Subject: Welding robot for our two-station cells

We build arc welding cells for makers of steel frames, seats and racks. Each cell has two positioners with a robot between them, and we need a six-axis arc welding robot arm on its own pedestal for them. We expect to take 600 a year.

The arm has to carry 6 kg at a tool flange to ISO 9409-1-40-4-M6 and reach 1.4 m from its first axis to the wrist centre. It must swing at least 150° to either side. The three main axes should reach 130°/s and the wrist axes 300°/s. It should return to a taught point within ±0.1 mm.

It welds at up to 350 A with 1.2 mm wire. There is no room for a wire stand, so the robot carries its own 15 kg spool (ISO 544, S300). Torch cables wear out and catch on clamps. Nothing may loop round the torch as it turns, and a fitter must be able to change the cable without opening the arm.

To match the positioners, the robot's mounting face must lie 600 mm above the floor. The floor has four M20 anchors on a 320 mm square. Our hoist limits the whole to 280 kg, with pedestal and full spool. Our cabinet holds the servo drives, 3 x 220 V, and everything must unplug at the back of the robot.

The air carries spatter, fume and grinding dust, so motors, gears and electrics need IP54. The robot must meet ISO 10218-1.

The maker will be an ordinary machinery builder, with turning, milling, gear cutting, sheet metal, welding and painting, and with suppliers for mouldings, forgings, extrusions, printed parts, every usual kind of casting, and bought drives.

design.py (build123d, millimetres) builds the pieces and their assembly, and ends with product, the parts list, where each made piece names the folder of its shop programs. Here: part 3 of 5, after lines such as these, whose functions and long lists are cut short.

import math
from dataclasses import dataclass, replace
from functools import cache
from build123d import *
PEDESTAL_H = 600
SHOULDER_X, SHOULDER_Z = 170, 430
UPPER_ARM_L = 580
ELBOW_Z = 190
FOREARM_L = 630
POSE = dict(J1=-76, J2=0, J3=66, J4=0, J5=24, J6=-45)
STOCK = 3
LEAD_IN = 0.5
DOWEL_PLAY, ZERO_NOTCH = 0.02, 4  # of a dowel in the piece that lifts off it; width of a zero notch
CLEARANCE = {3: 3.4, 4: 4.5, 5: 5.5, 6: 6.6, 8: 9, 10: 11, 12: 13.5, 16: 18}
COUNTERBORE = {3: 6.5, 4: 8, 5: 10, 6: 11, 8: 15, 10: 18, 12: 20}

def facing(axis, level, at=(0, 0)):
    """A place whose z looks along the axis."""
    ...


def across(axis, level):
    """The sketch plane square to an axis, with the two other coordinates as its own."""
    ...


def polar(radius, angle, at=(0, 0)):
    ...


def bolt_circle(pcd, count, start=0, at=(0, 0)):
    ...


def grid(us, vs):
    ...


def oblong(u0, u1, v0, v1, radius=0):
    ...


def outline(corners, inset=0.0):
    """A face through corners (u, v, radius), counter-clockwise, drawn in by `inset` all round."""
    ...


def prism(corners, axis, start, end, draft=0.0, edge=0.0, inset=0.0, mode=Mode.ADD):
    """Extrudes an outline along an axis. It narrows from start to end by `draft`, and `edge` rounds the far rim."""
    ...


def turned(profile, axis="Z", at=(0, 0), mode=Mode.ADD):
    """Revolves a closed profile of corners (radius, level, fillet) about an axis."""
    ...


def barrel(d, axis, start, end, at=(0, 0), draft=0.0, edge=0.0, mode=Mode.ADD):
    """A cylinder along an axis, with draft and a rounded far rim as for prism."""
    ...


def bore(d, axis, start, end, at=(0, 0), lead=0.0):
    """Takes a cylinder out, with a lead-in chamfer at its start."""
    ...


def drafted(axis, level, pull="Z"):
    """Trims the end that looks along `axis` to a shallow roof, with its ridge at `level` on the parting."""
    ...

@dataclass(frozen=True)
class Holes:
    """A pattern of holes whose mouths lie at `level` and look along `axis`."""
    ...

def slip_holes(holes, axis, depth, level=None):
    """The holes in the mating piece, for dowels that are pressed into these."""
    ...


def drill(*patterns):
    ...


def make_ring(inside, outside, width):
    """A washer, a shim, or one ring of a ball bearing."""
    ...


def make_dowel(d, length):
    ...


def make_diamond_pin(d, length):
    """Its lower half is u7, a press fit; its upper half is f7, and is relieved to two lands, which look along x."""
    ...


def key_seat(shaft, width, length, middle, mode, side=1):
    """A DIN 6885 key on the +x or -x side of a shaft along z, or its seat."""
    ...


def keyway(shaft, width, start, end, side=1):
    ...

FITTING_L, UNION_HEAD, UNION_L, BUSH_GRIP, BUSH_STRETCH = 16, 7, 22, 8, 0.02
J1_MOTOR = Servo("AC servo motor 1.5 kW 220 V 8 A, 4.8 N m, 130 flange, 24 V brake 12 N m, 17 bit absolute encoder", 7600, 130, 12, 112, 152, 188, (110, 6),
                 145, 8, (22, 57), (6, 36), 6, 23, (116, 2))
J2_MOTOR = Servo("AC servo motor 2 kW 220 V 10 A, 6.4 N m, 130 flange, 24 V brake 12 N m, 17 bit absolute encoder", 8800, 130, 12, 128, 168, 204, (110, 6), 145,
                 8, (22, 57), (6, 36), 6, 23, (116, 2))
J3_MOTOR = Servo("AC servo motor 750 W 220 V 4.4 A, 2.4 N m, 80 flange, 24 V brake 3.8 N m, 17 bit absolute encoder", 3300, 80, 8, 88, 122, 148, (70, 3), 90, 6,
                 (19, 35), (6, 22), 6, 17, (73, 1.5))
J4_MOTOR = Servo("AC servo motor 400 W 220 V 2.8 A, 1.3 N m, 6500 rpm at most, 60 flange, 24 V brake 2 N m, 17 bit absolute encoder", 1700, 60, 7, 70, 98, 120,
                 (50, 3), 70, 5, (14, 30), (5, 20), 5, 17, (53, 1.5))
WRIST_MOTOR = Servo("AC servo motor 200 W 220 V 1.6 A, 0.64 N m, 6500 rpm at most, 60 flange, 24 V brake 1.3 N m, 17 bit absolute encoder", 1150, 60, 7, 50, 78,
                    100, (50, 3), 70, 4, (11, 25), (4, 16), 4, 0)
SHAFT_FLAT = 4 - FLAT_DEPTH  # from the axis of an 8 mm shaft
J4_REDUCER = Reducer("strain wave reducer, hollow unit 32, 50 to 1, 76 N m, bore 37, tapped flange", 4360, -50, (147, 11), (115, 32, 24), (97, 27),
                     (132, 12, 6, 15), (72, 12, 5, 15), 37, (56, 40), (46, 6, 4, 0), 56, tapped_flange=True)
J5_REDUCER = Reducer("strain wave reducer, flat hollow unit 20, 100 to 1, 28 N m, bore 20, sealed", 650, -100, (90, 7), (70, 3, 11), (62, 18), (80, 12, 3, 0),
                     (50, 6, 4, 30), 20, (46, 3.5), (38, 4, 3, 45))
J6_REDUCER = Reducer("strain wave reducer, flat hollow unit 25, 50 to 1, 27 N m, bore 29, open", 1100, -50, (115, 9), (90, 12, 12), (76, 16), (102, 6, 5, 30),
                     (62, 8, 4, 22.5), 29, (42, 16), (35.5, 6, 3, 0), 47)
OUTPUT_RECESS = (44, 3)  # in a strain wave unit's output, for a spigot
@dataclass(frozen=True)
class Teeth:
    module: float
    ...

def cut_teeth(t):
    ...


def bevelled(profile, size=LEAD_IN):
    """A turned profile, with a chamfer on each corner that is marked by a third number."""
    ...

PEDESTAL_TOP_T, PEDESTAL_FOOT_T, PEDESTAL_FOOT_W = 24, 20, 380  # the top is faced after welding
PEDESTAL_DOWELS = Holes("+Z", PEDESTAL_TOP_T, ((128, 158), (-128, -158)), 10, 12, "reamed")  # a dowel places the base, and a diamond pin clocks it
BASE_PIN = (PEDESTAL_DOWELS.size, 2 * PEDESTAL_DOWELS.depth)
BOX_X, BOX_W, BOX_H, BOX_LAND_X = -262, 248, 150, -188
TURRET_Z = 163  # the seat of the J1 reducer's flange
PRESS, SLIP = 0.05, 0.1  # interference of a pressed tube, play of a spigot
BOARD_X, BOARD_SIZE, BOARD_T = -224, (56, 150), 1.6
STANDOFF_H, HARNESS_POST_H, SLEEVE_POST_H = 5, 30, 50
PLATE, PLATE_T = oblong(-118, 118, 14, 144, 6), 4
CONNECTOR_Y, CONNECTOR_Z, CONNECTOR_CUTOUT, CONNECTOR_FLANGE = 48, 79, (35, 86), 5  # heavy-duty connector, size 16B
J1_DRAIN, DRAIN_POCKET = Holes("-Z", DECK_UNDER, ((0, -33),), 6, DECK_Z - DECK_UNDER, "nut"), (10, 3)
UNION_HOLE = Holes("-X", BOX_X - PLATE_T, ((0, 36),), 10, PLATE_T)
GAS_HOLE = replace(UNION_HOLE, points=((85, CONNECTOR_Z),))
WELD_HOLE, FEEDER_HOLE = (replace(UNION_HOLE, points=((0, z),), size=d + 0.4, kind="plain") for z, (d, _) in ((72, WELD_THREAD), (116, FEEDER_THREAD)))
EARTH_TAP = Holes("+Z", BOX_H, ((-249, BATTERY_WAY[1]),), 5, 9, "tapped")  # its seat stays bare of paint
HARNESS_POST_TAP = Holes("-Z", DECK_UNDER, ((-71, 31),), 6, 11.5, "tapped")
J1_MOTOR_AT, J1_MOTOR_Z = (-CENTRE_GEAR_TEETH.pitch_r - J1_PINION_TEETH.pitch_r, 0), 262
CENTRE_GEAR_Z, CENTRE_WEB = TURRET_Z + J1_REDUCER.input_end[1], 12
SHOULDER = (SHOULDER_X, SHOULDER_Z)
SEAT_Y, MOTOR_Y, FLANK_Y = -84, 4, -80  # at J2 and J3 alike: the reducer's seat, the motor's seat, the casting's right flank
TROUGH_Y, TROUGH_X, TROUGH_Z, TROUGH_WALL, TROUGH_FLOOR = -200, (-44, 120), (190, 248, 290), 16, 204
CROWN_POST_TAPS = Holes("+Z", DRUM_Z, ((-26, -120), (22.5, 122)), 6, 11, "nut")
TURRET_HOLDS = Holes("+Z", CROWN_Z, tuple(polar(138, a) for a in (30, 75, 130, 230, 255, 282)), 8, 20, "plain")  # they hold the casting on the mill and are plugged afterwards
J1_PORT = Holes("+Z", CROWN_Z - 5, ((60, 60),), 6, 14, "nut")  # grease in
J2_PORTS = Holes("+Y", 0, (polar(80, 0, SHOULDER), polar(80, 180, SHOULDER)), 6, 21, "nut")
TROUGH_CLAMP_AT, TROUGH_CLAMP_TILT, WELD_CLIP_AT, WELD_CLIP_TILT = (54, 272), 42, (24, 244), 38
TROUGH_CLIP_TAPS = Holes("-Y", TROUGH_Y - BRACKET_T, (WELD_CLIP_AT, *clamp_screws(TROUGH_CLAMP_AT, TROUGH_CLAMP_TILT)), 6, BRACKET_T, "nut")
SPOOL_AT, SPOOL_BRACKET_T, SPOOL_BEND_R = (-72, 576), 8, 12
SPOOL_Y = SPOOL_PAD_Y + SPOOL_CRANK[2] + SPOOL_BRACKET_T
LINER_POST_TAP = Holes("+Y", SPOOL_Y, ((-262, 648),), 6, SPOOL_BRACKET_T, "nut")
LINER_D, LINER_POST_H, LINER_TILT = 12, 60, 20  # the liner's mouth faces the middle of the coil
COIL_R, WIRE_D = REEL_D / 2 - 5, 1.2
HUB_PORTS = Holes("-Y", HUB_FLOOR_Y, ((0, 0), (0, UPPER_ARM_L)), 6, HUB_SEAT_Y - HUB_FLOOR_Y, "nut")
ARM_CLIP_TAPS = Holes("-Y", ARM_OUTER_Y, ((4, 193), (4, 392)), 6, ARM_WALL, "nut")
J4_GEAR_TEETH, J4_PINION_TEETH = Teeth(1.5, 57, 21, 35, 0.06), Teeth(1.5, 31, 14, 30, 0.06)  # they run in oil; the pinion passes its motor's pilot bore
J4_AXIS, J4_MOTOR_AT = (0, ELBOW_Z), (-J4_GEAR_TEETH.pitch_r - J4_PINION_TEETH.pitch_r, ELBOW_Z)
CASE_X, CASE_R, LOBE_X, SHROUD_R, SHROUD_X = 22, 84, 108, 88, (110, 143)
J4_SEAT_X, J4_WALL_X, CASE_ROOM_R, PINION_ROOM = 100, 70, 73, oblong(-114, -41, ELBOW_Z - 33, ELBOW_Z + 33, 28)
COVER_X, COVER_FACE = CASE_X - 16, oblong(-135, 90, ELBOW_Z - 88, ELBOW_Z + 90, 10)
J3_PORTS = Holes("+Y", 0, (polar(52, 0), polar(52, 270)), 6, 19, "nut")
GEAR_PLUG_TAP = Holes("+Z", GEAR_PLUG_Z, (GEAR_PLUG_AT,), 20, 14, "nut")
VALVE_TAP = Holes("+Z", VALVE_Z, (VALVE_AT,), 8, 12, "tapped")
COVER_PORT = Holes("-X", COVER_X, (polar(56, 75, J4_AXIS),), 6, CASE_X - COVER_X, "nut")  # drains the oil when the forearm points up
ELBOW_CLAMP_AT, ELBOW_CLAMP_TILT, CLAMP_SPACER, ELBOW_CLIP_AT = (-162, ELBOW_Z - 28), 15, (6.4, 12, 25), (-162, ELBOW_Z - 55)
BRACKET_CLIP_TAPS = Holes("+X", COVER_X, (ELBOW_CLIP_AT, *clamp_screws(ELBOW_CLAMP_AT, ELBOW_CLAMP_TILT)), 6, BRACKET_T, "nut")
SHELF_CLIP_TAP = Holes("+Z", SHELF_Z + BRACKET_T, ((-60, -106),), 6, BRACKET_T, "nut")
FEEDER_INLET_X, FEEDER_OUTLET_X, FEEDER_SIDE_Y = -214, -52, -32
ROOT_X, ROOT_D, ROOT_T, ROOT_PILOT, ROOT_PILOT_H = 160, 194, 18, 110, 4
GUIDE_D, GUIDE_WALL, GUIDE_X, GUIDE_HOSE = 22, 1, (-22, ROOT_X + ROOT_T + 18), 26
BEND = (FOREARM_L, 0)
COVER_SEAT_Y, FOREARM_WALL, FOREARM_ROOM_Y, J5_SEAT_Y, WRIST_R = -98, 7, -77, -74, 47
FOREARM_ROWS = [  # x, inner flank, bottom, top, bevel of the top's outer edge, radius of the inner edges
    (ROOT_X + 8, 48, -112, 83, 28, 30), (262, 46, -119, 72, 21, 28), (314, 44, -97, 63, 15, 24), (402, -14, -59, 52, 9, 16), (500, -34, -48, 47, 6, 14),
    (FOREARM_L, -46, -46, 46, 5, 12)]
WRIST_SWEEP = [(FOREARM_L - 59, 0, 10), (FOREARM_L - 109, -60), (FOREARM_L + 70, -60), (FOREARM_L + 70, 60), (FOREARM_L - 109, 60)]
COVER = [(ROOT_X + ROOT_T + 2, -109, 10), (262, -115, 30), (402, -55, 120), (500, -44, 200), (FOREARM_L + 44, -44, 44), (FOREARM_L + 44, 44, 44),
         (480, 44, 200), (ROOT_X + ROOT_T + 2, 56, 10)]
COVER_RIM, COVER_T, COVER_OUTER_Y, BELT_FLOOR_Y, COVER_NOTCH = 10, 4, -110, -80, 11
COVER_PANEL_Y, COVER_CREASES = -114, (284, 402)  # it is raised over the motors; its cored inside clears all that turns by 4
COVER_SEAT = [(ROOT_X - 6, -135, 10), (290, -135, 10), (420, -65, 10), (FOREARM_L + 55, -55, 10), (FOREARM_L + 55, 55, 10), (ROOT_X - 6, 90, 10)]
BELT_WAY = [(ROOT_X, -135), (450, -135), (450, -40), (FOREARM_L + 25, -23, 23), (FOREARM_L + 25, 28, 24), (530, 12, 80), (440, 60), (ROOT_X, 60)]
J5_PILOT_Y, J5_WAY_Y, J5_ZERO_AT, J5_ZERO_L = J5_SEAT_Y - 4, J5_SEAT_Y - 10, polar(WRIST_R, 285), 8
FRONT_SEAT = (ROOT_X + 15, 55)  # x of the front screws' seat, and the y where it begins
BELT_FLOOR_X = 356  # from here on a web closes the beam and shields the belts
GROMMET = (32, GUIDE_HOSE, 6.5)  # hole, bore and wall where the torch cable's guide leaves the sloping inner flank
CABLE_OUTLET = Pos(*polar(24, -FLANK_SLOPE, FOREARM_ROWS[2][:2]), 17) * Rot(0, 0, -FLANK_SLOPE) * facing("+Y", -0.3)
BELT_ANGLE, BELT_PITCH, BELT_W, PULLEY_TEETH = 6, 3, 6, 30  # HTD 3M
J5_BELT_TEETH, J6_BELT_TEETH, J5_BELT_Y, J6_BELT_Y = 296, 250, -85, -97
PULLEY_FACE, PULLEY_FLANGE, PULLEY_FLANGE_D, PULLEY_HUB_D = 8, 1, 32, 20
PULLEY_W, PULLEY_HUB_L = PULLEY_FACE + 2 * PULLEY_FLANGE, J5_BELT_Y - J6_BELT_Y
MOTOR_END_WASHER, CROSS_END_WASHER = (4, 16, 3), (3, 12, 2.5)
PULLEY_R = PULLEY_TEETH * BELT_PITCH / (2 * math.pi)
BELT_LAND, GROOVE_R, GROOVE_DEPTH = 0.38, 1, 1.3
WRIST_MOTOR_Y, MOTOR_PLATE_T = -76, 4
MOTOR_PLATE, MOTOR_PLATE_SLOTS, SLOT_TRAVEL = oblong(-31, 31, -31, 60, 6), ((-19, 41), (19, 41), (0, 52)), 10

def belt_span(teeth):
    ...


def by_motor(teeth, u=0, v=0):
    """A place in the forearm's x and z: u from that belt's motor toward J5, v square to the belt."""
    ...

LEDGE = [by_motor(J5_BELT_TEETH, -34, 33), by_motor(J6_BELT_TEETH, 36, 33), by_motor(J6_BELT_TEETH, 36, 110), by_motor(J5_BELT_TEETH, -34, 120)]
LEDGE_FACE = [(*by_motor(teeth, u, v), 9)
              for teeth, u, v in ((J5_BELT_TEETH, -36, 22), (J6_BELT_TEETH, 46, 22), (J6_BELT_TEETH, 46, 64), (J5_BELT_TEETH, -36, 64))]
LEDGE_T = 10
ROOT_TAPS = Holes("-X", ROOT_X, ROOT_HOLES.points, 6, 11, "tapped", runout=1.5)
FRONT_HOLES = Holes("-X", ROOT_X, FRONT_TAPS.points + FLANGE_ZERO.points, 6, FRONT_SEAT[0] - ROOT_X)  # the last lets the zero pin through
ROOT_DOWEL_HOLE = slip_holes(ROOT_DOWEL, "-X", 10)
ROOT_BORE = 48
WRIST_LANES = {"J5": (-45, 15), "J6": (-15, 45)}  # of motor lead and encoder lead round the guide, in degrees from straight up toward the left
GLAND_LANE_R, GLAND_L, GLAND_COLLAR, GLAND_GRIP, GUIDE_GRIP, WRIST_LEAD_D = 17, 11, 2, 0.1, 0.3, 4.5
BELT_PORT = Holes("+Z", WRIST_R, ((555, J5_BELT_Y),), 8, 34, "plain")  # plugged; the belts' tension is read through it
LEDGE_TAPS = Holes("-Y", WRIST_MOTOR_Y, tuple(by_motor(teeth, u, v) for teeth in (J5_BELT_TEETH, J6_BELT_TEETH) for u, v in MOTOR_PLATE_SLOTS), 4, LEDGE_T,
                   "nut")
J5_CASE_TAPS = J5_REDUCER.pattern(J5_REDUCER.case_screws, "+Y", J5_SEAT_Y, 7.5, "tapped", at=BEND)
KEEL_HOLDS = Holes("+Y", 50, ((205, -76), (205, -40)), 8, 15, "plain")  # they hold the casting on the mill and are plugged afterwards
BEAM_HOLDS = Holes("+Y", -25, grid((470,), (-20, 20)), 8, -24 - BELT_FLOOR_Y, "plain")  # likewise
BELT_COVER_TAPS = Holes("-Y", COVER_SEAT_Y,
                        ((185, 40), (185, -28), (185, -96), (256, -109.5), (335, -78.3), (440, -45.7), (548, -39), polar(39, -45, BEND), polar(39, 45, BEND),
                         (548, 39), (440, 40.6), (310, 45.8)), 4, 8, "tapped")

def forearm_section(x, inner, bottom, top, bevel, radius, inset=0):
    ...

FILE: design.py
@cache
def forearm_body():
    with BuildPart() as root:
        barrel(ROOT_D, "X", ROOT_X - 6, ROOT_X + ROOT_T + 2)
        drafted("+X", ROOT_X + ROOT_T)
        drafted("-X", ROOT_X - 5)
    with BuildPart() as ear:
        barrel(2 * WRIST_R, "Y", COVER_SEAT_Y - 7, J5_SEAT_Y + 5, BEND)
        drafted("-Y", COVER_SEAT_Y - 6)
    with BuildPart() as stock:
        prism(WRIST_SWEEP, "Y", J5_SEAT_Y - 5, J5_SEAT_Y + 5, inset=-5)
        drafted("+Y", J5_SEAT_Y + STOCK)
    with BuildPart() as sweep_room:
        prism(WRIST_SWEEP, "Y", J5_SEAT_Y, 0)
        add(stock.part, mode=Mode.SUBTRACT)
    with BuildPart() as body:
        add(Solid.make_loft([forearm_section(*row) for row in FOREARM_ROWS], ruled=True))
        drafted("-X", FOREARM_ROWS[0][0] + 0.5)
        add([root.part, ear.part])
        add(sweep_room.part, mode=Mode.SUBTRACT)
    return body.part

@cache
def forearm_room():
    first, last = FOREARM_ROWS[0], FOREARM_ROWS[-2]
    rows = [(ROOT_X + ROOT_T, *first[1:]), *FOREARM_ROWS[1:-1], (last[0] + 22, last[1] - 3, *last[2:])]
    with BuildPart() as belts:
        prism(COVER, "Y", COVER_SEAT_Y - 8, BELT_FLOOR_Y, inset=COVER_RIM)
        prism(BELT_WAY, "Y", COVER_SEAT_Y - 8, BELT_FLOOR_Y, mode=Mode.INTERSECT)
    with BuildPart() as room:
        add([Solid.make_loft([forearm_section(*row, FOREARM_WALL) for row in rows], ruled=True), belts.part])
        prism(COVER, "Y", BELT_FLOOR_Y, J5_SEAT_Y, inset=COVER_RIM + 0.5)
        prism(oblong(BELT_FLOOR_X, FOREARM_L + WRIST_R, -ROOT_D / 2, ROOT_D / 2), "Y", BELT_FLOOR_Y, J5_SEAT_Y, mode=Mode.SUBTRACT)
        prism(LEDGE, "Y", WRIST_MOTOR_Y - 2, WRIST_MOTOR_Y + LEDGE_T, mode=Mode.SUBTRACT)
    return room.part


def make_forearm():
    with BuildPart() as forearm:
        add(forearm_body())
        add(forearm_room(), mode=Mode.SUBTRACT)
        split(bisect_by=across("X", ROOT_X), keep=Keep.TOP)
        bore(ROOT_PILOT, "X", ROOT_X, ROOT_X + ROOT_PILOT_H, lead=LEAD_IN)
        bore(ROOT_BORE, "X", ROOT_X, ROOT_X + ROOT_T + 1)
        prism(COVER_SEAT, "Y", COVER_SEAT_Y, COVER_SEAT_Y - 10, mode=Mode.SUBTRACT)
        prism(LEDGE_FACE, "Y", WRIST_MOTOR_Y, WRIST_MOTOR_Y - 3, mode=Mode.SUBTRACT)
        bore(2 * WRIST_R + 4, "Y", J5_SEAT_Y + STOCK, J5_SEAT_Y, BEND)
        bore(J5_REDUCER.body[0], "Y", J5_SEAT_Y, J5_PILOT_Y, BEND, LEAD_IN)
        bore(J5_REDUCER.input_end[0] + 4, "Y", J5_PILOT_Y, J5_WAY_Y, BEND)
        bore(ZERO_NOTCH, "Y", J5_SEAT_Y, J5_SEAT_Y - J5_ZERO_L, (FOREARM_L + J5_ZERO_AT[0], J5_ZERO_AT[1]))
        prism(oblong(FRONT_SEAT[0], FRONT_SEAT[0] + 5, -ROOT_D / 2, ROOT_D / 2), "Y", FRONT_SEAT[1], ROOT_D / 2, mode=Mode.SUBTRACT)
        drill(ROOT_TAPS, FRONT_HOLES, ROOT_DOWEL_HOLE, LEDGE_TAPS, J5_CASE_TAPS, BELT_COVER_TAPS, KEEL_HOLDS, BEAM_HOLDS, BELT_PORT)
        with Locations(CABLE_OUTLET):
            Cylinder(GROMMET[0] / 2, 3 * GROMMET[2], mode=Mode.SUBTRACT)
    return forearm.part


def make_cable_gland():
    """It goes in from the belts' room, shuts the forearm's root, and grips the guide tube and the wrist motors' leads."""
    inside, outside = GUIDE_D / 2 - GUIDE_GRIP, ROOT_BORE / 2 + GLAND_GRIP
    with BuildPart() as gland:
        turned([(inside, -GLAND_L), (ROOT_BORE / 2 - 1, -GLAND_L), (outside, 2 - GLAND_L), (outside, 0), (ROOT_BORE / 2 + 3, 0), (ROOT_BORE / 2 + 3, GLAND_COLLAR),
                (inside, GLAND_COLLAR)])
        for angle in WRIST_LANES["J5"] + WRIST_LANES["J6"]:
            bore(WRIST_LEAD_D, "Z", -GLAND_L, GLAND_COLLAR, polar(GLAND_LANE_R, 90 - angle))
    return gland.part


BELT_COVER_HOLES = replace(BELT_COVER_TAPS, level=COVER_SEAT_Y - 7, depth=7, kind="clear")


def cover_shell(corners, draft, inset, wall, edge):
    """The cover's outside, or the room that lies `wall` under it."""
    rim, panel, low, end = COVER_SEAT_Y + 2, COVER_PANEL_Y + wall, COVER_OUTER_Y + wall, FOREARM_L + 2 * WRIST_R
    with BuildPart() as shell:
        prism(corners, "Y", rim, panel - 1, draft, inset=inset)
        prism([(ROOT_X, panel), (COVER_CREASES[0], panel, 200), (COVER_CREASES[1], low, 200), (end, low), (end, 0), (ROOT_X, 0)], "Z", -ROOT_D, ROOT_D,
              mode=Mode.INTERSECT)
        top = [e for face in shell.faces() if face.normal_at().Y < -0.9 for e in face.edges()]
        fillet([e for e in top if top.count(e) == 1], edge)
    return shell.part


def belt_cover_body():
    return cover_shell(COVER, 3, 0, 0, 6)


def belt_cover_room():
    return cover_shell([(x, z, max(r, 20)) for x, z, r in COVER], 3, COVER_RIM + 2.5, COVER_T, 2)


def make_belt_cover():
    with BuildPart() as cover:
        add(belt_cover_body())
        add(belt_cover_room(), mode=Mode.SUBTRACT)
        split(bisect_by=across("Y", COVER_SEAT_Y), keep=Keep.TOP)
        for at in BELT_COVER_HOLES.points:
            bore(COVER_NOTCH, "Y", COVER_PANEL_Y, BELT_COVER_HOLES.level, at)
        drill(BELT_COVER_HOLES)
    return cover.part


MOTOR_PLATE_BORE = WRIST_MOTOR.pilot[0] + 0.2
MOTOR_PLATE_TAPS = Holes("+Z", MOTOR_PLATE_T, WRIST_MOTOR.corners(), WRIST_MOTOR.screw, MOTOR_PLATE_T, "nut")


@cache
def make_motor_plate():
    with BuildPart() as plate:
        prism(MOTOR_PLATE, "Z", 0, MOTOR_PLATE_T)
        bore(MOTOR_PLATE_BORE, "Z", 0, MOTOR_PLATE_T)
        with BuildSketch():
            with Locations(*MOTOR_PLATE_SLOTS):
                SlotCenterToCenter(SLOT_TRAVEL, CLEARANCE[4])
        extrude(amount=MOTOR_PLATE_T, mode=Mode.SUBTRACT)
        drill(MOTOR_PLATE_TAPS)
    return plate.part


def cut_grooves(start, end):
    """HTD grooves, one of them on +x."""
    floor = PULLEY_R - BELT_LAND - GROOVE_DEPTH
    groove = Solid.extrude(across("Z",
                                  start) * outline([(floor, -GROOVE_R, GROOVE_R), (PULLEY_R + 1, -GROOVE_R), (PULLEY_R + 1, GROOVE_R),
                                                    (floor, GROOVE_R, GROOVE_R)]), (0, 0, end - start))
    with PolarLocations(0, PULLEY_TEETH):
        add(groove, mode=Mode.SUBTRACT)


def pulley_body(shaft, key, hub=0):
    """The middle of its track on z = 0, its hub toward +z."""
    half, end = PULLEY_FACE / 2, PULLEY_W / 2
    barrel(2 * (PULLEY_R - BELT_LAND), "Z", -half, half)
    cut_grooves(-half, half)
    for side in (-1, 1):
        barrel(PULLEY_FLANGE_D, "Z", side * half, side * end)
    if hub:
        barrel(PULLEY_HUB_D, "Z", end, end + hub)
    bore(shaft, "Z", -end, end + hub)
    keyway(shaft, key, -end, end + hub)


@cache
def make_motor_pulley():
    with BuildPart() as pulley:
        pulley_body(WRIST_MOTOR.shaft[0], WRIST_MOTOR.key[0], PULLEY_HUB_L)
    return pulley.part


def make_cross_pulley():
    _, washer_d, sunk = CROSS_END_WASHER
    with BuildPart() as pulley:
        pulley_body(BEARING_688[0], PULLEY_KEY[0])
        bore(washer_d + 1, "Z", -PULLEY_W / 2, sunk - PULLEY_W / 2)
    return pulley.part


BEARING_688, BEARING_698 = (8, 16, 5), (8, 19, 6)
# Of each 688 only one ring is pressed, on the bench and by that ring: the outer one in the J5 pulley, the inner ones beside the mitre gears.
# The other ring slides. The pulley's 688 and the 698 locate the two shafts, and the other two bearings float.
SEAT_688, FLOAT_688, JOURNAL_688 = BEARING_688[1] - 0.01, BEARING_688[1] + 0.01, BEARING_688[0] - 0.01  # M7, G6, g5
FLOAT_GAP = 0.3
J5_INPUT_Y = J5_SEAT_Y - J5_REDUCER.input_end[1]
J5_PULLEY_FLANGE = J5_INPUT_Y - J5_BELT_Y - PULLEY_FACE / 2
J5_PULLEY_L = J5_PULLEY_FLANGE + PULLEY_FACE
CROSS_SEAL = (10, 16, 4)  # in the J5 pulley; it keeps the mitre gears' grease from the belts
# The J5 pulley's outer flange sits on a spigot, whose lip is rolled over it; the heads of the pulley's screws pass beside it
BELT_FLANGE_D, BELT_FLANGE_SPIGOT, BELT_FLANGE_LIP = 31, 24, 0.6
BELT_FLANGE = (BELT_FLANGE_SPIGOT + SLIP, BELT_FLANGE_D, PULLEY_FLANGE)
J5_PULLEY_END = J5_PULLEY_L + PULLEY_FLANGE + BELT_FLANGE_LIP
J5_PULLEY_HOLES = J5_REDUCER.pattern(J5_REDUCER.input_screws, "+Z", J5_PULLEY_FLANGE, J5_PULLEY_FLANGE)
COUNTERSINK_M3 = 6.8


def j5_pulley_profile(rolled):
    """The lip stands upright as turned, and lies on the flange once it is rolled."""
    r, lip, end = BELT_FLANGE_SPIGOT / 2, BELT_FLANGE_LIP, J5_PULLEY_END
    rim = [(r, end - lip), (r + lip, end - lip), (r + lip, end)] if rolled else [(r, end + lip), (r - lip, end + lip), (r - lip, end)]
    return bevelled([(6.8, CROSS_SEAL[2] - 3), (CROSS_SEAL[1] / 2, CROSS_SEAL[2] - 3), (CROSS_SEAL[1] / 2, -3, 0.6), (J5_REDUCER.hollow / 2, -3, 1),
                     (J5_REDUCER.hollow / 2, 0), (23, 0), (23, J5_PULLEY_FLANGE), (PULLEY_R - BELT_LAND, J5_PULLEY_FLANGE), (PULLEY_R - BELT_LAND, J5_PULLEY_L),
                     (r, J5_PULLEY_L), *rim, (SEAT_688 / 2, end, 0.6), (SEAT_688 / 2, J5_PULLEY_L - BEARING_688[2]), (6.8, J5_PULLEY_L - BEARING_688[2])])


def make_j5_pulley(rolled=True):
    with BuildPart() as pulley:
        turned(j5_pulley_profile(rolled))
        cut_grooves(J5_PULLEY_FLANGE, J5_PULLEY_L)
        with Locations(*J5_PULLEY_HOLES.places()):
            CounterSinkHole(J5_PULLEY_HOLES.d / 2, COUNTERSINK_M3 / 2, J5_PULLEY_FLANGE, 90)
    return pulley.part


def make_belt(teeth, phase):
    """Round two equal pulleys, at the origin and along +x, whose grooves stand at `phase` degrees."""
    span, wrap = belt_span(teeth), math.pi * PULLEY_R

    def spot(s, depth):
        s, r = s % (teeth * BELT_PITCH), PULLEY_R - BELT_LAND - depth + 0.02
        back, s = s >= span + wrap, s % (span + wrap)
        x, y = (s - span / 2, r) if s < span else polar(r, 90 - math.degrees((s - span) / PULLEY_R), (span / 2, 0))
        return (span / 2 - x, -y) if back else (span / 2 + x, y)

    first = math.radians(90 - phase) * PULLEY_R
    inside = [spot(first + k * BELT_PITCH + u, depth) for k in range(teeth) for u, depth in ((-1, 0), (-0.5, 1.1), (0.5, 1.1), (1, 0))]
    with BuildPart() as belt:
        prism(oblong(-PULLEY_R - 0.8, span + PULLEY_R + 0.8, -PULLEY_R - 0.8, PULLEY_R + 0.8, PULLEY_R + 0.8), "Z", -BELT_W / 2, BELT_W / 2)
        extrude(Face(Wire.make_polygon([(x, y, -BELT_W / 2) for x, y in inside])), BELT_W, dir=(0, 0, 1), mode=Mode.SUBTRACT)
    return belt.part


# ---------------------------------------------------------------- wrist
J6_GEAR_TEETH, J6_PINION_TEETH = Teeth(1, 46, 0, 9, 0.06), Teeth(1, 38, 8, 17, 0.06)
SHAFT_Y = -J6_GEAR_TEETH.pitch_r - J6_PINION_TEETH.pitch_r
J5_OUTPUT_Y = J5_SEAT_Y + J5_REDUCER.output[1]
WRIST_OUTER_Y, WRIST_BARREL_Y, WRIST_FLOOR_Y, CAP_Y, CAP_T = -68, -62, -50, -21, 7
MITRE_ROOM_D, MITRE_WELL_D = 62, 38
WRIST_SECTION = [(WRIST_OUTER_Y - 1, 0), (WRIST_OUTER_Y, -42, 6), (-44, -42, 8), (-29, -18, 10), (-28, 0), (-29, 18, 10), (-44, 42, 8), (WRIST_OUTER_Y, 42, 6)]
RING_R, RING_X, RING_PLATE_T = 60, (165, 196), 8
J6_SEAT_X = RING_X[1] + RING_PLATE_T
J6_INPUT_X, J6_OUTPUT_X = J6_SEAT_X - J6_REDUCER.input_end[1], J6_SEAT_X + J6_REDUCER.output[1]
GEAR_ROOM_X = J6_INPUT_X - J6_PINION_TEETH.end
GEAR_ROOM_D, PINION_ROOM_D, SHAFT_WAY_D = 53, 43, 17
UPPER_BEARING_X, LOWER_BEARING_X = 34, GEAR_ROOM_X - BEARING_698[2]
UPPER_SEAT = (25, 42)
J6_TUBE_D, J6_TUBE_SEAT, J6_TUBE_BORE, J6_TUBE_X = 25, 24, 21, RING_X[0] - 2 - BUSH_GRIP
J6_SEAL, J6_SEAL_Z = (J6_TUBE_D, 32, 4), 1.5  # in the back of the tool flange; it runs on the tube
PINION_RECESS = (13, 3)  # sinks the pinion's screw
FLANGE_T = 14
MITRE_MODULE, MITRE_TEETH, MITRE_FRONT, MITRE_BACK, MITRE_HUB_D, MITRE_SCREW_Z = 1.25, 20, 8.5, 20, 15, 17.5  # from the apex

J5_OUTPUT_HOLES = J5_REDUCER.pattern(J5_REDUCER.output_screws, "+Y", WRIST_FLOOR_Y, WRIST_FLOOR_Y - J5_OUTPUT_Y)
CAP_TAPS = Holes("+Y", CAP_Y, bolt_circle(76, 4, 45), 4, 8.5, "tapped")
J6_CASE_TAPS = J6_REDUCER.pattern(J6_REDUCER.case_screws, "+X", RING_X[1], 10, "tapped")
RING_PLATE_TAPS = Holes("+X", RING_X[1], grid((-60,), (-34, 34)), 4, 8, "tapped")
KEEPER_TAPS = Holes("+X", GEAR_ROOM_X, grid((SHAFT_Y,), (-12.5, 12.5)), 3, 6.5, "tapped")
J6_PORTS = Holes("-X", RING_X[0] - 0.5, grid((0,), (21, -21)), 6, GEAR_ROOM_X - RING_X[0] + 0.5, "nut")  # grease in and out


@cache
def wrist_casting():
    with BuildPart() as drum:
        barrel(2 * WRIST_R, "Y", WRIST_BARREL_Y - 5, CAP_Y + 5)
        drafted("+Y", CAP_Y + 4)
        drafted("-Y", WRIST_BARREL_Y - 4)
    with BuildPart() as ring:
        barrel(2 * RING_R, "X", RING_X[0] - 2, RING_X[1] + 2 * STOCK)
        drafted("-X", RING_X[0] - 1)
    with BuildPart() as body:
        prism(WRIST_SECTION, "X", 0, RING_X[1] + 2 * STOCK)
        add([drum.part, ring.part])
        drafted("+X", RING_X[1] + STOCK + 1)
    return body.part


def make_wrist_body():
    with BuildPart() as body:
        add(wrist_casting())
        bore(2 * WRIST_R + 6, "Y", WRIST_OUTER_Y - 2, WRIST_BARREL_Y)
        bore(J5_REDUCER.output[0], "Y", WRIST_BARREL_Y, J5_OUTPUT_Y, lead=LEAD_IN)
        bore(2 * WRIST_R + 2, "Y", CAP_Y + 5, CAP_Y)
        bore(MITRE_ROOM_D, "Y", CAP_Y, WRIST_FLOOR_Y, lead=LEAD_IN)
        bore(MITRE_WELL_D, "Y", WRIST_FLOOR_Y, J5_OUTPUT_Y)
        split(bisect_by=across("X", RING_X[1]), keep=Keep.BOTTOM)
        bore(J6_REDUCER.body[0], "X", RING_X[1], J6_SEAT_X - J6_REDUCER.body[1] - 1, lead=LEAD_IN)
        bore(GEAR_ROOM_D, "X", RING_X[1], GEAR_ROOM_X)
        bore(PINION_ROOM_D, "X", RING_X[1], GEAR_ROOM_X, (SHAFT_Y, 0))
        bore(J6_TUBE_SEAT, "X", GEAR_ROOM_X, RING_X[0] - 3)
        bore(BEARING_698[1], "X", GEAR_ROOM_X, LOWER_BEARING_X, (SHAFT_Y, 0), LEAD_IN)
        bore(SHAFT_WAY_D, "X", GEAR_ROOM_X, UPPER_SEAT[1], (SHAFT_Y, 0))
        turned([(0, UPPER_SEAT[1]), (SHAFT_WAY_D / 2, UPPER_SEAT[1]), (0, UPPER_SEAT[1] - 0.3 * SHAFT_WAY_D)], "X", (SHAFT_Y, 0), Mode.SUBTRACT)  # lead-in
        bore(FLOAT_688, "X", GEAR_ROOM_X, UPPER_SEAT[0], (SHAFT_Y, 0))
        bore(ZERO_NOTCH, "Y", WRIST_BARREL_Y, WRIST_BARREL_Y + J5_ZERO_L, J5_ZERO_AT)
        bore(ZERO_NOTCH, "X", RING_X[1], RING_X[1] - J5_ZERO_L, (RING_R, 0))
        drill(J5_OUTPUT_HOLES, CAP_TAPS, J6_CASE_TAPS, RING_PLATE_TAPS, KEEPER_TAPS, J6_PORTS)
    return body.part


CAP_SEAT = BEARING_688[2] + FLOAT_GAP
CAP = bevelled([(0, CAP_T), (0, CAP_SEAT + FLOAT_GAP), (7, CAP_SEAT + FLOAT_GAP), (7, CAP_SEAT), (FLOAT_688 / 2, CAP_SEAT), (FLOAT_688 / 2, 0, 0.6),
                (27, 0), (27, -3), (MITRE_ROOM_D / 2, -3, 1), (MITRE_ROOM_D / 2, 0), (WRIST_R - 2, 0), (WRIST_R - 2, CAP_T, 4)])
CAP_HOLES = Holes("+Z", CAP_T, CAP_TAPS.points, 4, CAP_T, sunk=4.2)
CAP_PORTS = Holes("+Z", CAP_T, ((-20, 0), (20, 0)), 6, CAP_T, "nut")  # grease in and out


def make_wrist_cap():
    with BuildPart() as cap:
        turned(CAP)
        drill(CAP_HOLES, CAP_PORTS)
    return cap.part


RING_PLATE = oblong(WRIST_OUTER_Y, -20, -42, 42, 6)
RING_PLATE_HOLES = replace(RING_PLATE_TAPS, level=J6_SEAT_X, depth=RING_PLATE_T, kind="clear", sunk=4.2)
J6_CASE_HOLES = replace(J6_CASE_TAPS, level=J6_SEAT_X, depth=RING_PLATE_T, kind="clear")


def make_ring_plate():
    with BuildPart() as plate:
        barrel(2 * RING_R, "X", RING_X[1], J6_SEAT_X)
        prism(RING_PLATE, "X", RING_X[1], J6_SEAT_X)
        fillet([e for e in plate.edges().filter_by(Axis.X) if abs(math.hypot(e.center().Y, e.center().Z) - RING_R) < 0.01 and e.center().Y < 0], 8)
        bore(J6_REDUCER.body[0], "X", J6_SEAT_X, RING_X[1], lead=LEAD_IN)
        drill(RING_PLATE_HOLES, J6_CASE_HOLES)
    return plate.part


def shaft_profile(start, shoulder, shoulder_end, end, journal=8):
    r = journal / 2
    return bevelled([(0, start), (r, start, 1), (r, shoulder), (5, shoulder, 0.6), (5, shoulder_end), (4, shoulder_end), (4, end, 1), (0, end)])


# Both shafts count z from the apex of the mitre gears.
CROSS_WASHER_Z = SHAFT_Y - J6_BELT_Y + PULLEY_W / 2 - CROSS_END_WASHER[2]
CROSS_SHAFT_END = CROSS_WASHER_Z - 0.3
CROSS_BEARING_Z = SHAFT_Y - J5_INPUT_Y + J5_PULLEY_L - BEARING_688[2]
CROSS_SHAFT = shaft_profile(-CROSS_SHAFT_END, -CROSS_BEARING_Z, MITRE_FRONT, CAP_Y + BEARING_688[2] - SHAFT_Y, JOURNAL_688)
CROSS_SHAFT_TAP = Holes("-Z", -CROSS_SHAFT_END, ((0, 0),), CROSS_END_WASHER[0], 8, "tapped")
PULLEY_RING = (8, 10.5, J5_INPUT_Y - J5_PULLEY_L - J6_BELT_Y - PULLEY_W / 2)  # between the pulley and its bearing's inner ring
PULLEY_KEY, PULLEY_KEY_Z = (2, 6), 4 - CROSS_SHAFT_END
PINION_SEAT_X, MITRE_KEY_Z = J6_INPUT_X - PINION_RECESS[1], (MITRE_FRONT + MITRE_BACK) / 2
MITRE_SHIM = (8, 10.5, CAP_Y - SHAFT_Y - MITRE_BACK)
MITRE_SPACER = (*MITRE_SHIM[:2], UPPER_BEARING_X - MITRE_BACK - MITRE_SHIM[2])
WRIST_SHAFT = shaft_profile(MITRE_FRONT, UPPER_BEARING_X + BEARING_688[2], LOWER_BEARING_X, PINION_SEAT_X - 0.5)
MITRE_FLAT, WRIST_KEY, WRIST_KEY_Z = (MITRE_SCREW_Z - 2.5, MITRE_SCREW_Z + 2.5), (2, 8), GEAR_ROOM_X + 5.5
WRIST_SHAFT_TAP = Holes("+Z", PINION_SEAT_X - 0.5, ((0, 0),), 3, 7, "tapped")


def make_cross_shaft():
    with BuildPart() as shaft:
        turned(CROSS_SHAFT)
        prism(oblong(SHAFT_FLAT, 5, -5, 5), "Z", *MITRE_FLAT, mode=Mode.SUBTRACT)
        key_seat(8, *PULLEY_KEY, PULLEY_KEY_Z, Mode.SUBTRACT)
        key_seat(8, *WRIST_KEY, MITRE_KEY_Z, Mode.SUBTRACT, -1)
        drill(CROSS_SHAFT_TAP)
    return shaft.part


def make_wrist_shaft():
    with BuildPart() as shaft:
        turned(WRIST_SHAFT)
        prism(oblong(SHAFT_FLAT, 5, -5, 5), "Z", *MITRE_FLAT, mode=Mode.SUBTRACT)
        key_seat(8, *WRIST_KEY, WRIST_KEY_Z, Mode.SUBTRACT)
        key_seat(8, *WRIST_KEY, MITRE_KEY_Z, Mode.SUBTRACT, -1)
        drill(WRIST_SHAFT_TAP)
    return shaft.part


MITRE_TAP = Holes("+X", MITRE_HUB_D / 2, ((0, MITRE_SCREW_Z),), 3, MITRE_HUB_D / 2 - 3, "nut")


@cache
def make_mitre_gear():
    """Its apex at the origin, a tooth on +x. The teeth are those of the spur gear on the back cone."""
    m, r, root2 = MITRE_MODULE, MITRE_MODULE * MITRE_TEETH / 2, math.sqrt(2)
    virtual = r * root2
    involute = lambda v: math.tan(angle := math.acos(min(virtual * math.cos(math.radians(20)) / v, 1))) - angle
    half_gap = lambda h: root2 * ((math.pi * m / 2 + 0.14) / (2 * virtual) + involute(virtual + h) - involute(virtual))
    heel = lambda h, side: Vector(*polar(r + h / root2, side * math.degrees(half_gap(h))), r - h / root2)
    heights = (-1.25 * m, -0.5 * m, 0, 0.5 * m, 1.1 * m)
    rim = [heel(h, 1) for h in heights] + [heel(h, -1) for h in heights[::-1]]
    flat = [p * (2 * r / (p.X + p.Z)) for p in rim]
    gap = Solid.make_loft([Wire.make_polygon([p * size for p in flat]) for size in (0.55, 1.1)], ruled=True)
    tip, back = (r + m / root2, r - m / root2), (r - 2 * m / root2, r + 2 * m / root2)
    toe = MITRE_FRONT / tip[1]
    with BuildPart() as gear:
        turned([(4, MITRE_FRONT), (tip[0] * toe, MITRE_FRONT), tip, back, (MITRE_HUB_D / 2, back[1]), (MITRE_HUB_D / 2, MITRE_BACK), (4, MITRE_BACK)])
        with PolarLocations(0, MITRE_TEETH, 180 / MITRE_TEETH):
            add(gap, mode=Mode.SUBTRACT)
        keyway(8, WRIST_KEY[0], MITRE_FRONT, MITRE_BACK, -1)
        drill(MITRE_TAP)
    return gear.part


J6_SPIGOT, J6_GEAR_BORE = (J6_REDUCER.hollow - 0.02, 3), J6_TUBE_D + 1  # the spigot centres the gear in the wave generator
J6_GEAR = bevelled([(J6_GEAR_BORE / 2, -J6_SPIGOT[1], 0.6), (J6_SPIGOT[0] / 2, -J6_SPIGOT[1], 0.6), (J6_SPIGOT[0] / 2, 0), (J6_GEAR_TEETH.tip_r, 0, 0.6),
                    (J6_GEAR_TEETH.tip_r, J6_GEAR_TEETH.end, 0.6), (J6_GEAR_BORE / 2, J6_GEAR_TEETH.end, 1)])
J6_GEAR_HOLES = J6_REDUCER.pattern(J6_REDUCER.input_screws, "+Z", J6_GEAR_TEETH.end, J6_GEAR_TEETH.end)
J6_PINION = bevelled([(4, 0, 0.6), (5.7, 0), (5.7, 0.5), (8, 3), (8, J6_PINION_TEETH.start, 2), (J6_PINION_TEETH.tip_r, J6_PINION_TEETH.start, 0.6),
                      (J6_PINION_TEETH.tip_r, J6_PINION_TEETH.end, 0.6), (PINION_RECESS[0] / 2, J6_PINION_TEETH.end),
                      (PINION_RECESS[0] / 2, PINION_SEAT_X - GEAR_ROOM_X), (4, PINION_SEAT_X - GEAR_ROOM_X, 0.6)])
J6_TUBE = bevelled([(J6_TUBE_BORE / 2, J6_TUBE_X, 1), ((J6_TUBE_SEAT + PRESS) / 2, J6_TUBE_X, 1), ((J6_TUBE_SEAT + PRESS) / 2, GEAR_ROOM_X),
                    (J6_TUBE_D / 2, GEAR_ROOM_X), (J6_TUBE_D / 2, J6_OUTPUT_X + J6_SEAL_Z - 0.5, 1.6), (J6_TUBE_BORE / 2, J6_OUTPUT_X + J6_SEAL_Z - 0.5, 1)])


def make_j6_gear():
    with BuildPart() as gear:
        turned(J6_GEAR)
        cut_teeth(J6_GEAR_TEETH)
        drill(J6_GEAR_HOLES)
    return gear.part


def make_j6_pinion():
    with BuildPart() as pinion:
        turned(J6_PINION)
        cut_teeth(J6_PINION_TEETH)
        keyway(8, WRIST_KEY[0], 0, J6_PINION_TEETH.end)
    return pinion.part


def make_j6_tube():
    with BuildPart() as tube:
        turned(J6_TUBE)
    return tube.part


# ---------------------------------------------------------------- tool flange and torch, about their own z
FLANGE_D, FLANGE_RIM_D, FLANGE_RIM_H, FLANGE_BORE = 74, 50, 5, 25  # ISO 9409-1-40-4-M6
FLANGE_BACK, FLANGE_NOTCH_Z = J6_SEAL_Z - J6_SEAL[2], 4
TOOL_FLANGE = bevelled([(FLANGE_BORE / 2, J6_SEAL_Z), (J6_SEAL[1] / 2, J6_SEAL_Z), (J6_SEAL[1] / 2, FLANGE_BACK, 0.6), (OUTPUT_RECESS[0] / 2, FLANGE_BACK, 1),
                        (OUTPUT_RECESS[0] / 2, 0), (FLANGE_D / 2, 0, 1), (FLANGE_D / 2, FLANGE_T - FLANGE_RIM_H, 1), (FLANGE_RIM_D / 2, FLANGE_T - FLANGE_RIM_H),
                        (FLANGE_RIM_D / 2, FLANGE_T, 1), (FLANGE_BORE / 2, FLANGE_T, 1)])
FLANGE_HOLES = J6_REDUCER.pattern(J6_REDUCER.output_screws, "+Z", FLANGE_T - FLANGE_RIM_H, FLANGE_T - FLANGE_RIM_H, sunk=4.5)
TOOL_TAPS = Holes("+Z", FLANGE_T, bolt_circle(40, 4, 45), 6, 8.5, "tapped")
TOOL_DOWEL = Holes("+Z", FLANGE_T, ((0, 20),), 6, 7, "reamed")
# The disc sits on the flange's bore and dowel, and gives the torch's mount a spigot seat and a dowel of its own. Its earthed screws lie sunk
# under the live mount, whose screws are on a circle of their own and end in the laminate
INSULATOR_T, MOUNT_T, MOUNT_D, MOUNT_L, MOUNT_SPIGOT, SPIGOT_PLAY = 18, 8, 68, 55, 3, 0.04
INSULATOR_SKIRT, SLEEVE_BORE, SLEEVE_L = FLANGE_RIM_H - 0.5, 20, 12
INSULATOR_RECESS = (FLANGE_BORE - SPIGOT_PLAY, FLANGE_RIM_D + 0.4)
INSULATOR = bevelled([(SLEEVE_BORE / 2, -SLEEVE_L, 2), (INSULATOR_RECESS[0] / 2, -SLEEVE_L, 1), (INSULATOR_RECESS[0] / 2, -INSULATOR_SKIRT),
                      (FLANGE_D / 2, -INSULATOR_SKIRT, 1), (FLANGE_D / 2, INSULATOR_T, 2), (FLANGE_BORE / 2, INSULATOR_T, 1),
                      (FLANGE_BORE / 2, INSULATOR_T - MOUNT_SPIGOT - 0.5), (SLEEVE_BORE / 2, INSULATOR_T - MOUNT_SPIGOT - 0.5)])
INSULATOR_HOLES = replace(TOOL_TAPS, level=INSULATOR_T, depth=INSULATOR_T, kind="clear")
DISC_SEATS, DISC_WASHER = replace(INSULATOR_HOLES, size=12.5, depth=12.5, kind="plain"), (6.4, 12, 1.6)
INSULATOR_DOWEL_HOLE = slip_holes(TOOL_DOWEL, "-Z", 6, 0)
MOUNT_TAPS = Holes("+Z", INSULATOR_T, bolt_circle(58, 4), 5, 12, "tapped")
MOUNT_DOWEL = Holes("+Z", INSULATOR_T, (polar(29, 292.5),), 4, 7, "reamed")
MOUNT_HOLES = replace(MOUNT_TAPS, level=MOUNT_T, depth=MOUNT_T, kind="clear")
# The shock sensor's flange sits on the mount by a spigot, a dowel and four screws, and a flat clocks the neck in it, so the tool point survives a refit
SENSOR_D, SENSOR_T, SENSOR_SPIGOT, NIPPLE, NECK_TAIL = 48, 6, 24, (14, 12), (14, 30, 6)  # the tail: diameter, length, from its axis to its flat
SENSOR_TAPS = Holes("+Z", MOUNT_L, bolt_circle(40, 4, 45), 4, MOUNT_T, "nut")
SENSOR_HOLES = replace(SENSOR_TAPS, level=MOUNT_L + SENSOR_T, depth=SENSOR_T, kind="clear")
SENSOR_DOWEL = Holes("+Z", MOUNT_L, ((0, -18),), 4, MOUNT_T, "reamed")
TORCH_BODY_L, NECK_D, NECK_STRAIGHT, NECK_BEND_R, NECK_ANGLE, NECK_END, NOZZLE_L, STICK_OUT = 129, 17, 215, 80, 35, 50, 72, 14


def make_tool_flange():
    with BuildPart() as flange:
        turned(TOOL_FLANGE)
        bore(ZERO_NOTCH, "Z", FLANGE_NOTCH_Z, FLANGE_T, (FLANGE_D / 2, 0))
        drill(FLANGE_HOLES, TOOL_TAPS, TOOL_DOWEL)
    return flange.part


def make_insulator():
    with BuildPart() as disc:
        turned(INSULATOR)
        turned(oblong(INSULATOR_RECESS[0] / 2, INSULATOR_RECESS[1] / 2, -INSULATOR_SKIRT, 0), mode=Mode.SUBTRACT)
        drill(INSULATOR_HOLES, DISC_SEATS, INSULATOR_DOWEL_HOLE, MOUNT_TAPS, MOUNT_DOWEL)
    return disc.part


def make_torch_mount():
    with BuildPart() as mount:
        spigot = INSULATOR_RECESS[0] / 2
        way_r, recess = SLEEVE_BORE / 2, MOUNT_L - MOUNT_SPIGOT - 0.5
        turned(bevelled([(way_r, -MOUNT_SPIGOT), (spigot, -MOUNT_SPIGOT, 1), (spigot, 0), (MOUNT_D / 2, 0), (MOUNT_D / 2, MOUNT_T, 1), (14.5, MOUNT_T),
                         (14.5, MOUNT_L - MOUNT_T), (SENSOR_D / 2, MOUNT_L - MOUNT_T, 1), (SENSOR_D / 2, MOUNT_L, 1), (SENSOR_SPIGOT / 2, MOUNT_L, 1),
                         (SENSOR_SPIGOT / 2, recess), (way_r, recess)]))
        drill(MOUNT_HOLES, slip_holes(MOUNT_DOWEL, "-Z", MOUNT_T, 0), SENSOR_TAPS, SENSOR_DOWEL)
    return mount.part


def neck_tail(mode):
    d, length, flat = NECK_TAIL
    with BuildSketch(Plane.XY.offset(TORCH_BODY_L), mode=Mode.PRIVATE) as section:
        Circle(d / 2)
        Circle(3, mode=Mode.SUBTRACT)
        with Locations((0, flat + d / 2)):
            Rectangle(d, d, mode=Mode.SUBTRACT)
    extrude(section.sketch, -length, mode=mode)


def make_shock_sensor():
    spigot, back, body = (SENSOR_SPIGOT - SPIGOT_PLAY) / 2, MOUNT_L - MOUNT_SPIGOT, SENSOR_HOLES.level
    with BuildPart() as sensor:
        turned(bevelled([(3, back), (spigot, back, 1), (spigot, MOUNT_L), (SENSOR_D / 2, MOUNT_L, 1), (SENSOR_D / 2, body, 1), (22, body), (22, 75), (20, 77),
                         (22, 79), (22, 105), (15, 117), (15, TORCH_BODY_L), (3, TORCH_BODY_L)]))
        prism(oblong(-11, 11, 10, 34, 4), "Z", 83, 111)  # the neck's clamp
        bore(NIPPLE[0], "Z", back, back + NIPPLE[1] + 1)
        neck_tail(Mode.SUBTRACT)
        for at in SENSOR_HOLES.points:
            bore(COUNTERBORE[SENSOR_HOLES.size] + 0.5, "Z", TORCH_BODY_L, body, at)
        drill(SENSOR_HOLES, slip_holes(SENSOR_DOWEL, "-Z", SENSOR_T))
    return sensor.part


def neck_place(beyond):
    """A place on the neck's axis, so far beyond the bend."""
    return Pos(0, NECK_BEND_R, NECK_STRAIGHT) * Rot(-NECK_ANGLE, 0, 0) * Pos(0, -NECK_BEND_R, beyond)


def make_torch_neck():
    with BuildPart() as neck:
        with BuildLine():
            Line((0, 0, TORCH_BODY_L), (0, 0, NECK_STRAIGHT))
            TangentArc((0, 0, NECK_STRAIGHT), neck_place(0).position, tangent=(0, 0, 1))
            Line(neck_place(0).position, neck_place(NECK_END).position)
        with BuildSketch(Plane.XY.offset(TORCH_BODY_L)):
            Circle(NECK_D / 2)
            Circle(3, mode=Mode.SUBTRACT)
        sweep()
        neck_tail(Mode.ADD)
    return neck.part


def make_gas_nozzle():
    with BuildPart() as nozzle:
        turned([(NECK_D / 2, -14), (12, -14), (12, NOZZLE_L - 28), (9, NOZZLE_L), (7.5, NOZZLE_L), (10, NOZZLE_L - 28), (10, 0), (NECK_D / 2, 0)])
    return nozzle.part


def make_contact_tip():
    with BuildPart() as tip:
        turned([(0, 0), (7, 0), (7, 36), (4, 42), (4, NOZZLE_L - 8), (2.5, NOZZLE_L - 2), (WIRE_D / 2, NOZZLE_L - 2), (WIRE_D / 2, NOZZLE_L + STICK_OUT),
                (0, NOZZLE_L + STICK_OUT)])
    return tip.part


# ---------------------------------------------------------------- the links' frames, as the robot stands
BASE = Pos(0, 0, PEDESTAL_H)
TURRET = BASE * Rot(0, 0, POSE["J1"])
ARM = TURRET * Pos(SHOULDER_X, 0, SHOULDER_Z) * Rot(0, POSE["J2"], 0)
ELBOW = ARM * Pos(0, 0, UPPER_ARM_L) * Rot(0, POSE["J3"], 0)
FOREARM = ELBOW * Pos(0, 0, ELBOW_Z) * Rot(POSE["J4"], 0, 0)
WRIST = FOREARM * Pos(FOREARM_L, 0, 0) * Rot(0, POSE["J5"], 0)
FLANGE = WRIST * Rot(POSE["J6"], 0, 0)
LINKS = {"base": BASE, "turret": TURRET, "upper arm": ARM, "elbow": ELBOW, "forearm": FOREARM, "wrist": WRIST, "flange": FLANGE}
FLIP = Rot(180, 0, 0)


def up(z):
    return Pos(0, 0, z)


def spin(angle):
    return Rot(0, 0, angle)

# ---------------------------------------------------------------- places of the drives, each with z along its shaft
J1_CASE, J1_OUTPUT = TURRET * facing("-Z", TURRET_Z), BASE * facing("-Z", TURRET_Z)
J1_SERVO = TURRET * facing("-Z", J1_MOTOR_Z, J1_MOTOR_AT) * spin(-90)
J1_WHEEL = TURRET * up(CENTRE_GEAR_Z)
J2_CASE, J2_OUTPUT = TURRET * facing("-Y", SEAT_Y, SHOULDER), ARM * facing("-Y", SEAT_Y)
J2_SERVO = TURRET * facing("-Y", MOTOR_Y, SHOULDER) * spin(90)
J2_INPUT = J2_SERVO * up(MOTOR_Y - SEAT_Y)
J3_CASE, J3_OUTPUT = ELBOW * facing("-Y", SEAT_Y), ARM * facing("-Y", SEAT_Y, (0, UPPER_ARM_L))
J3_SERVO = ELBOW * facing("-Y", MOTOR_Y) * spin(180)
J3_INPUT = J3_SERVO * up(MOTOR_Y - SEAT_Y)
J4_CASE, ROLL = ELBOW * facing("+X", J4_SEAT_X, J4_AXIS), FOREARM * facing("+X", 0)
J4_SERVO = ELBOW * facing("+X", COVER_X, J4_MOTOR_AT) * spin(180)
J4_ROTOR = J4_SERVO * spin(180 / J4_PINION_TEETH.count)
J4_WHEEL = J4_CASE * up(-J4_REDUCER.input_end[1]) * FLIP
J4_SUPPORT = ELBOW * facing("-X", CASE_X - 1.5, J4_AXIS)
J5_CASE, J5_OUTPUT = FOREARM * facing("+Y", J5_SEAT_Y, BEND), WRIST * facing("+Y", J5_SEAT_Y)
J5_WHEEL = FOREARM * facing("-Y", J5_INPUT_Y, BEND) * spin(BELT_ANGLE)
J5_PLATE, J6_PLATE = (FOREARM * facing("-Y", WRIST_MOTOR_Y, by_motor(teeth)) * spin(BELT_ANGLE) for teeth in (J5_BELT_TEETH, J6_BELT_TEETH))
J5_SERVO, J6_SERVO = J5_PLATE * spin(-90), J6_PLATE * spin(-90)
J6_BELT_PHASE = -POSE["J5"] - BELT_ANGLE
J6_ROTOR = J6_PLATE * spin(J6_BELT_PHASE)
CROSS = WRIST * facing("+Y", SHAFT_Y)
LONG = WRIST * facing("+X", 0, (SHAFT_Y, 0)) * spin(180 / MITRE_TEETH)
J6_CASE, J6_OUTPUT = WRIST * facing("+X", J6_SEAT_X), FLANGE * facing("+X", J6_SEAT_X)
J6_INPUT = J6_CASE * spin(180 * (1 - J6_PINION_TEETH.count / MITRE_TEETH) / J6_GEAR_TEETH.count)
J6_WHEEL = J6_INPUT * up(-J6_REDUCER.input_end[1]) * FLIP
PULLEYS = (J5_PLATE * up(WRIST_MOTOR_Y - J5_BELT_Y), J6_ROTOR * up(WRIST_MOTOR_Y - J6_BELT_Y) * FLIP, CROSS * up(J6_BELT_Y - SHAFT_Y))
MOTOR_ENDS = [rotor * up(WRIST_MOTOR.shoulder + PULLEY_W + PULLEY_HUB_L) for rotor in (J5_PLATE, J6_ROTOR)]
CROSS_END = CROSS * up(-CROSS_WASHER_Z) * FLIP
SMALL_BEARINGS = (CROSS * up(-CROSS_BEARING_Z - BEARING_688[2]), CROSS * up(CAP_Y - SHAFT_Y), LONG * up(UPPER_BEARING_X))
LID_OF_WRIST = WRIST * facing("+Y", CAP_Y)
TOOL = J6_OUTPUT * up(J6_REDUCER.output[1])
DISC = TOOL * up(FLANGE_T)
TORCH = DISC * up(INSULATOR_T)
NOZZLE = TORCH * neck_place(NECK_END)
SPOOL = TURRET * facing("+Y", SPOOL_Y, SPOOL_AT)
CONNECTORS = [BASE * facing("-X", BOX_X - PLATE_T, (y, CONNECTOR_Z)) for y in (-CONNECTOR_Y, CONNECTOR_Y)]
BOARD = BASE * Pos(BOARD_X, 0, BOX_H + STANDOFF_H)
MOTORS = {"J1": (J1_MOTOR, J1_SERVO), "J2": (J2_MOTOR, J2_SERVO), "J3": (J3_MOTOR, J3_SERVO), "J4": (J4_MOTOR, J4_SERVO), "J5": (WRIST_MOTOR, J5_SERVO),
          "J6": (WRIST_MOTOR, J6_SERVO)}
PLUGS = {axis: [place * socket for socket in motor.sockets] for axis, (motor, place) in MOTORS.items()}
SLEEVE_POST, LINER_POST = TURRET * CROWN_POST_TAPS.places()[0], TURRET * LINER_POST_TAP.places()[0]
HARNESS_POSTS = [BASE * HARNESS_POST_TAP.places()[0], TURRET * CROWN_POST_TAPS.places()[1], ELBOW * SHELF_CLIP_TAP.places()[0]]
POST_TOPS = [place * up(HARNESS_POST_H) for place in HARNESS_POSTS]
HARNESS_CLIPS, LEAD_CLIPS = [POST_TOPS[0] * spin(90), SLEEVE_POST * up(SLEEVE_POST_H)], [POST_TOPS[1] * spin(180), POST_TOPS[2]]
CLAMPS = [TURRET * facing("+Y", TROUGH_Y, TROUGH_CLAMP_AT) * spin(TROUGH_CLAMP_TILT),
          ELBOW * facing("+X", COVER_X + CLAMP_SPACER[2], ELBOW_CLAMP_AT) * spin(-ELBOW_CLAMP_TILT)]
WELD_CLIPS = [TURRET * TROUGH_CLIP_TAPS.places()[0] * spin(180 - WELD_CLIP_TILT), *(ARM * place * spin(180) for place in ARM_CLIP_TAPS.places()),
              ELBOW * BRACKET_CLIP_TAPS.places()[0] * spin(-90)]
CABLE_PIN, CABLE_NIPPLE = ELBOW * facing("-X", FEEDER_OUTLET_X, J4_AXIS), TORCH * up(MOUNT_L - MOUNT_SPIGOT)
WELD_INLET, GAS_INLET, FEEDER_INLET = (BASE * hole.places()[0] for hole in (WELD_HOLE, GAS_HOLE, FEEDER_HOLE))
BEHIND_PLATE = up(-PLATE_T) * FLIP
VALVE = ELBOW * VALVE_TAP.places()[0]
LINER_CLIP = LINER_POST * up(LINER_POST_H) * spin(-90 - LINER_TILT)
GEAR_PLUG = ELBOW * GEAR_PLUG_TAP.places()[0]
DRAIN_FITTING, UNION = BASE * J1_DRAIN.places()[0], BASE * UNION_HOLE.places()[0]
NIPPLES = [*(frame * ports.places()[0] for frame, ports in ((TURRET, J1_PORT), (TURRET, J2_PORTS), (ELBOW, J3_PORTS))),
           *(ARM * place for place in HUB_PORTS.places()), LID_OF_WRIST * CAP_PORTS.places()[0], WRIST * J6_PORTS.places()[0]]
OUTLETS = {"J1": ("base", UNION * up(UNION_HEAD)), "J2": ("turret", TURRET * J2_PORTS.places()[1]), "J3": ("elbow", ELBOW * J3_PORTS.places()[1]),
           "J4": ("elbow", ELBOW * COVER_PORT.places()[0]), "J5": ("wrist", LID_OF_WRIST * CAP_PORTS.places()[1]), "J6": ("wrist", WRIST * J6_PORTS.places()[1])}
BLANKS = [frame * place for frame, holes, drop in ((TURRET, TURRET_HOLDS, 7), (FOREARM, KEEL_HOLDS, 5), (FOREARM, BEAM_HOLDS, 4), (FOREARM, BELT_PORT, 1))
          for place in holes.places(drop)]
GLAND = ROLL * up(ROOT_X + ROOT_T)
EARTH = BASE * EARTH_TAP.places()[0]
J1_WASHER, J4_WASHER, SMALL_WASHER = (6.4, 30, 3), (5.3, 20, 2), (3.2, 12, 0.8)
SMALL_WASHERS = [*(WRIST * p for p in KEEPER_TAPS.places()), LONG * up(PINION_SEAT_X)]


def seats(frame, holes, below=None):
    return [frame * place for place in holes.places(below)]


def dowels(frame, holes, length):
    return [place * make_dowel(holes.size, length) for place in seats(frame, holes, min(holes.depth, length - 5))]


def hub_pins(holes, reducer):
    """A hub's dowel, and its diamond pin, whose lands stand square to the line between the two."""
    _, angle, d, length = reducer.dowels
    dowel, pin = seats(ARM, holes, holes.depth)
    return dowel * make_dowel(d, length), pin * spin(angle + 90) * make_diamond_pin(d, length)


def base_pins():
    """The pedestal's dowel and diamond pin, set like a hub's."""
    dowel, pin = seats(up(PEDESTAL_H - PEDESTAL_TOP_T), PEDESTAL_DOWELS, PEDESTAL_DOWELS.depth)
    x, y = PEDESTAL_DOWELS.points[0]
    return dowel * make_dowel(*BASE_PIN), pin * spin(math.degrees(math.atan2(y, x)) + 90) * make_diamond_pin(*BASE_PIN)


def motor_seats(axis):
    motor, place = MOTORS[axis]
    return seats(place, Holes("-Z", -motor.flange, motor.corners(), motor.screw, motor.flange))


def bearing_rings(sizes, split):
    bore_d, outside, width = sizes
    return make_ring(bore_d, split[0], width), make_ring(split[1], outside, width)
